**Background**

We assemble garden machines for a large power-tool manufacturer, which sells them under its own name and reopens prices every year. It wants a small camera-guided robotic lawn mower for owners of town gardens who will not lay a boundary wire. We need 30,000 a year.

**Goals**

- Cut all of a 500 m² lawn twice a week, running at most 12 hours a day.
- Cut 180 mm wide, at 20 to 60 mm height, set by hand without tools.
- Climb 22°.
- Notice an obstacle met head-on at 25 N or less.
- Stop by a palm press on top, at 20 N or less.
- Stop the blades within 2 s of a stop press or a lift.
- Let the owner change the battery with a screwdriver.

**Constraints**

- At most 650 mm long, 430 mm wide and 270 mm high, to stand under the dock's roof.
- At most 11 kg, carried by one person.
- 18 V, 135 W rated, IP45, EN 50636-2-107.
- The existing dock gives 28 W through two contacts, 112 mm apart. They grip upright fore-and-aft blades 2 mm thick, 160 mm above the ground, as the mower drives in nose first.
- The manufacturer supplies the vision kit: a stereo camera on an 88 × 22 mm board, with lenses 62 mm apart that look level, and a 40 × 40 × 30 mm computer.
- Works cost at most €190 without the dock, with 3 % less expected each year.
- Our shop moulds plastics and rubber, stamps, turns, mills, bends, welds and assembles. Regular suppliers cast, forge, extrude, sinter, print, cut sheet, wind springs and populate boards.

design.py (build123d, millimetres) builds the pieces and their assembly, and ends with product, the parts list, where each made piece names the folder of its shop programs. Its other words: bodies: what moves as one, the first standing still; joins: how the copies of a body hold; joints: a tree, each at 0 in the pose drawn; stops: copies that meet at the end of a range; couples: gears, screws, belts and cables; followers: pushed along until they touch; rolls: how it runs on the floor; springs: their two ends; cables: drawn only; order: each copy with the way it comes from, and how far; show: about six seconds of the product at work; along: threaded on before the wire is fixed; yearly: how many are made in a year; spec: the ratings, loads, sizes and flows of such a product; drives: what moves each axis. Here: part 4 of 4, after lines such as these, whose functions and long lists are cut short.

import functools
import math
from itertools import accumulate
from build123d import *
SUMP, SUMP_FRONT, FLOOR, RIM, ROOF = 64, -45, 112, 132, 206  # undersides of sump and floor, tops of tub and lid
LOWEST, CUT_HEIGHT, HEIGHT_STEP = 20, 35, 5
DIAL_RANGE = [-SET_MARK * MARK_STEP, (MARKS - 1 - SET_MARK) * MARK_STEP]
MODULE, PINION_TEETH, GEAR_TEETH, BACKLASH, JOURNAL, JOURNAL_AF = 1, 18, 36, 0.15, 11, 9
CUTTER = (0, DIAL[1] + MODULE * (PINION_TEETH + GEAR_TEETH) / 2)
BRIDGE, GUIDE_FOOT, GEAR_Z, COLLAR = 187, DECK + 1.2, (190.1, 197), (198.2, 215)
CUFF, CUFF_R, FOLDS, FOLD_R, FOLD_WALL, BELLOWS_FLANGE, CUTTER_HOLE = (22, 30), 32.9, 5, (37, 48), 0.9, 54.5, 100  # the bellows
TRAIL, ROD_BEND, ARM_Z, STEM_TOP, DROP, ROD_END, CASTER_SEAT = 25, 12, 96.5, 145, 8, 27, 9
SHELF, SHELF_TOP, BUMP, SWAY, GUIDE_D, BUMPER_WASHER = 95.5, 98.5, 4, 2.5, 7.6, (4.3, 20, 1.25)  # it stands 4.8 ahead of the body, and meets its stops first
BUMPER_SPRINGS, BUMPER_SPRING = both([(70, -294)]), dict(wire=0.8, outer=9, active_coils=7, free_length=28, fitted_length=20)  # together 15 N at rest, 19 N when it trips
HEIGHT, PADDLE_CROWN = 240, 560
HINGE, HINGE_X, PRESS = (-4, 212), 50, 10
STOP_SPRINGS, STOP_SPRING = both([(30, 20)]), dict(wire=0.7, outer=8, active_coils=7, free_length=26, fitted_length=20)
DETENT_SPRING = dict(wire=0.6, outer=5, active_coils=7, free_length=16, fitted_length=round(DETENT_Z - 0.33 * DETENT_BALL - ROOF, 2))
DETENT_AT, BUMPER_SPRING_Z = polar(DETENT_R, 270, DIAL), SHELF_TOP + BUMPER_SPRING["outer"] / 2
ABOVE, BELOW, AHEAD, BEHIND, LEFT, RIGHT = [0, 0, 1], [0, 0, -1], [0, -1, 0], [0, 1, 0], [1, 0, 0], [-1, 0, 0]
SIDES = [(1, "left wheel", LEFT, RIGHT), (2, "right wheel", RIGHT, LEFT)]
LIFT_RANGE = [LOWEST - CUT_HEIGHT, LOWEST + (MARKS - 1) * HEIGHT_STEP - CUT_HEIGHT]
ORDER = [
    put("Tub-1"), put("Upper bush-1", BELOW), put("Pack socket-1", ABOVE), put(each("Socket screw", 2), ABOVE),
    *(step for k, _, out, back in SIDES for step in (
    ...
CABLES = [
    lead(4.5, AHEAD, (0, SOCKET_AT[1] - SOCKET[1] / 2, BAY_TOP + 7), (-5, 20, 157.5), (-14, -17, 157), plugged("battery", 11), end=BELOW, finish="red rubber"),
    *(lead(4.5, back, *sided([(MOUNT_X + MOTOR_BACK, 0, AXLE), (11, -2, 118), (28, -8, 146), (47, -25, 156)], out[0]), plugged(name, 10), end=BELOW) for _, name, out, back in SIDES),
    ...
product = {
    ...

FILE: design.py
    "stops": [*({"joint": "dial", "at": a, "between": ["Knob-1", "Lid-1"]} for a in DIAL_RANGE),
              *({"joint": "bumper", "at": a, "between": ["Bumper-1", "Tub-1"]} for a in (0, BUMP)),
              *({"joint": "stop", "at": a, "between": ["Stop paddle-1", "Lid-1"]} for a in (0, PRESS)),
              {"joint": "caster.slide", "at": 0, "between": ["Caster stem-1", "Upper bush-1"]}, {"joint": "caster.slide", "at": -DROP, "between": ["Cross pin-1", "Lower bush-1"]}],
    "couples": [{"follows": "cam", "drive": "dial", "ratio": -PINION_TEETH / GEAR_TEETH, "between": ["Height gear-1", "Pinion-1"]}],
    "followers": [{"joint": "lift", "between": ["Lift pin-1", "Height cam-1"], "toward": -1}, {"joint": "detent", "between": ["Detent ball-1", "Knob-1"], "toward": 1}],
    "springs": [*({"copy": f"Bumper spring-{k}", "from": ["bumper", [x, y, BUMPER_SPRING_Z]], "to": ["frame", [x, y + BUMPER_SPRING["fitted_length"], BUMPER_SPRING_Z]]} for k, (x, y) in enumerate(BUMPER_SPRINGS, 1)),
                *({"copy": f"Stop spring-{k}", "from": ["frame", [*at, ROOF]], "to": ["paddle", [*at, ROOF + STOP_SPRING["fitted_length"]]]} for k, at in enumerate(STOP_SPRINGS, 1)),
                {"copy": "Detent spring-1", "from": ["frame", [*DETENT_AT, ROOF]], "to": ["detent", [*DETENT_AT, ROOF + DETENT_SPRING["fitted_length"]]]},
                {"copy": "Bellows-1", "from": ["frame", [*CUTTER, GUIDE_FOOT]], "to": ["cutter", [*CUTTER, CUT_HEIGHT + CUFF[0]]]}],  # a boot that folds, no spring
    "rolls": {"along": AHEAD, "wheels": [["left wheel", "Tread-1"], ["right wheel", "Tread-2"], ["caster wheel", "Caster half-1", "Caster half-2"]]},
    "drives": [*({"joint": name, "by": [f"Gearmotor-{k}", f"Gearmotor shaft-{k}"], "rated": 4.5, "peak": 9, "speed": 180} for k, name, *_ in SIDES),
               {"joint": "disc", "by": ["Blade motor-1", "Blade motor shaft-1"], "rated": 0.16, "peak": 0.28, "speed": 16800}],
    # Rails: 18 V, 10 A fuse, from the pack (5 cells, 21 V full, 2.5 Ah; its board has a 15 A fuse, switches and thermistors) by the red battery lead,
    #   through the main switch, which the power key closes and the controller holds;
    #   5 V 3 A from the main board's converter, which the 18 V rail or the dock feeds, for vision board, camera and the motors' Hall sensors; 3.3 V 0.8 A from its regulator, for controller, display, buzzer and sensors;
    #   1.4 A from the dock, whose supply limits the current and ends the charge, by the two fin leads, a 3 A fuse, a diode and the charge switch.
    # Wheel motors, 1.8 A and 3.6 A peak, and blade motor, 3.5 A and 6 A peak: each has a bridge of six transistors (12 A) on the main board, and one lead of 8 cores
    #   (phases and Hall sensors, which also count the distance) with a keyed 8 A plug. The controller limits their sum to 10 A, and brakes by the lower transistors.
    # Stop paddle: two Hall switches under the lid's roof, by a grey lead; the upper transistors conduct only while both see the paddle's magnet.
    #   Lift and both bumper sensors: grey leads to the controller.
    # Camera: USB lead to the vision board, which has a lead of 6 cores to the main board. Display, keys, buzzer and rain electrodes: a grey lead through the roof's grommet.
    # Each lead is drawn as one round cable, without its plugs
    "cables": CABLES, "order": ORDER,
    "show": [{"move": {"dial": DIAL_RANGE[1]}, "seconds": 1}, {"move": {"dial": DIAL_RANGE[0]}, "seconds": 1},
             {"move": {"roll": 450, "disc": -2160}, "seconds": 2.5, "steady": True}, {"move": {"bumper": BUMP, "disc": -2520}, "seconds": 0.3},
             {"move": {"roll": 250, "bumper": 0, "caster.turn": 180, "disc": -3600}, "seconds": 1.2}, {"move": {"stop": PRESS}, "seconds": 0.4}],
    "spec": {"grams": 9500, "size": [384, 570, HEIGHT], "volts": 18, "watts": 135, "ip": 45,
             "work": [{"drive": "dial", "by": "hand", "out": "lift", "travel": LIFT_RANGE[1] - LIFT_RANGE[0], "newtons": 9}]}}
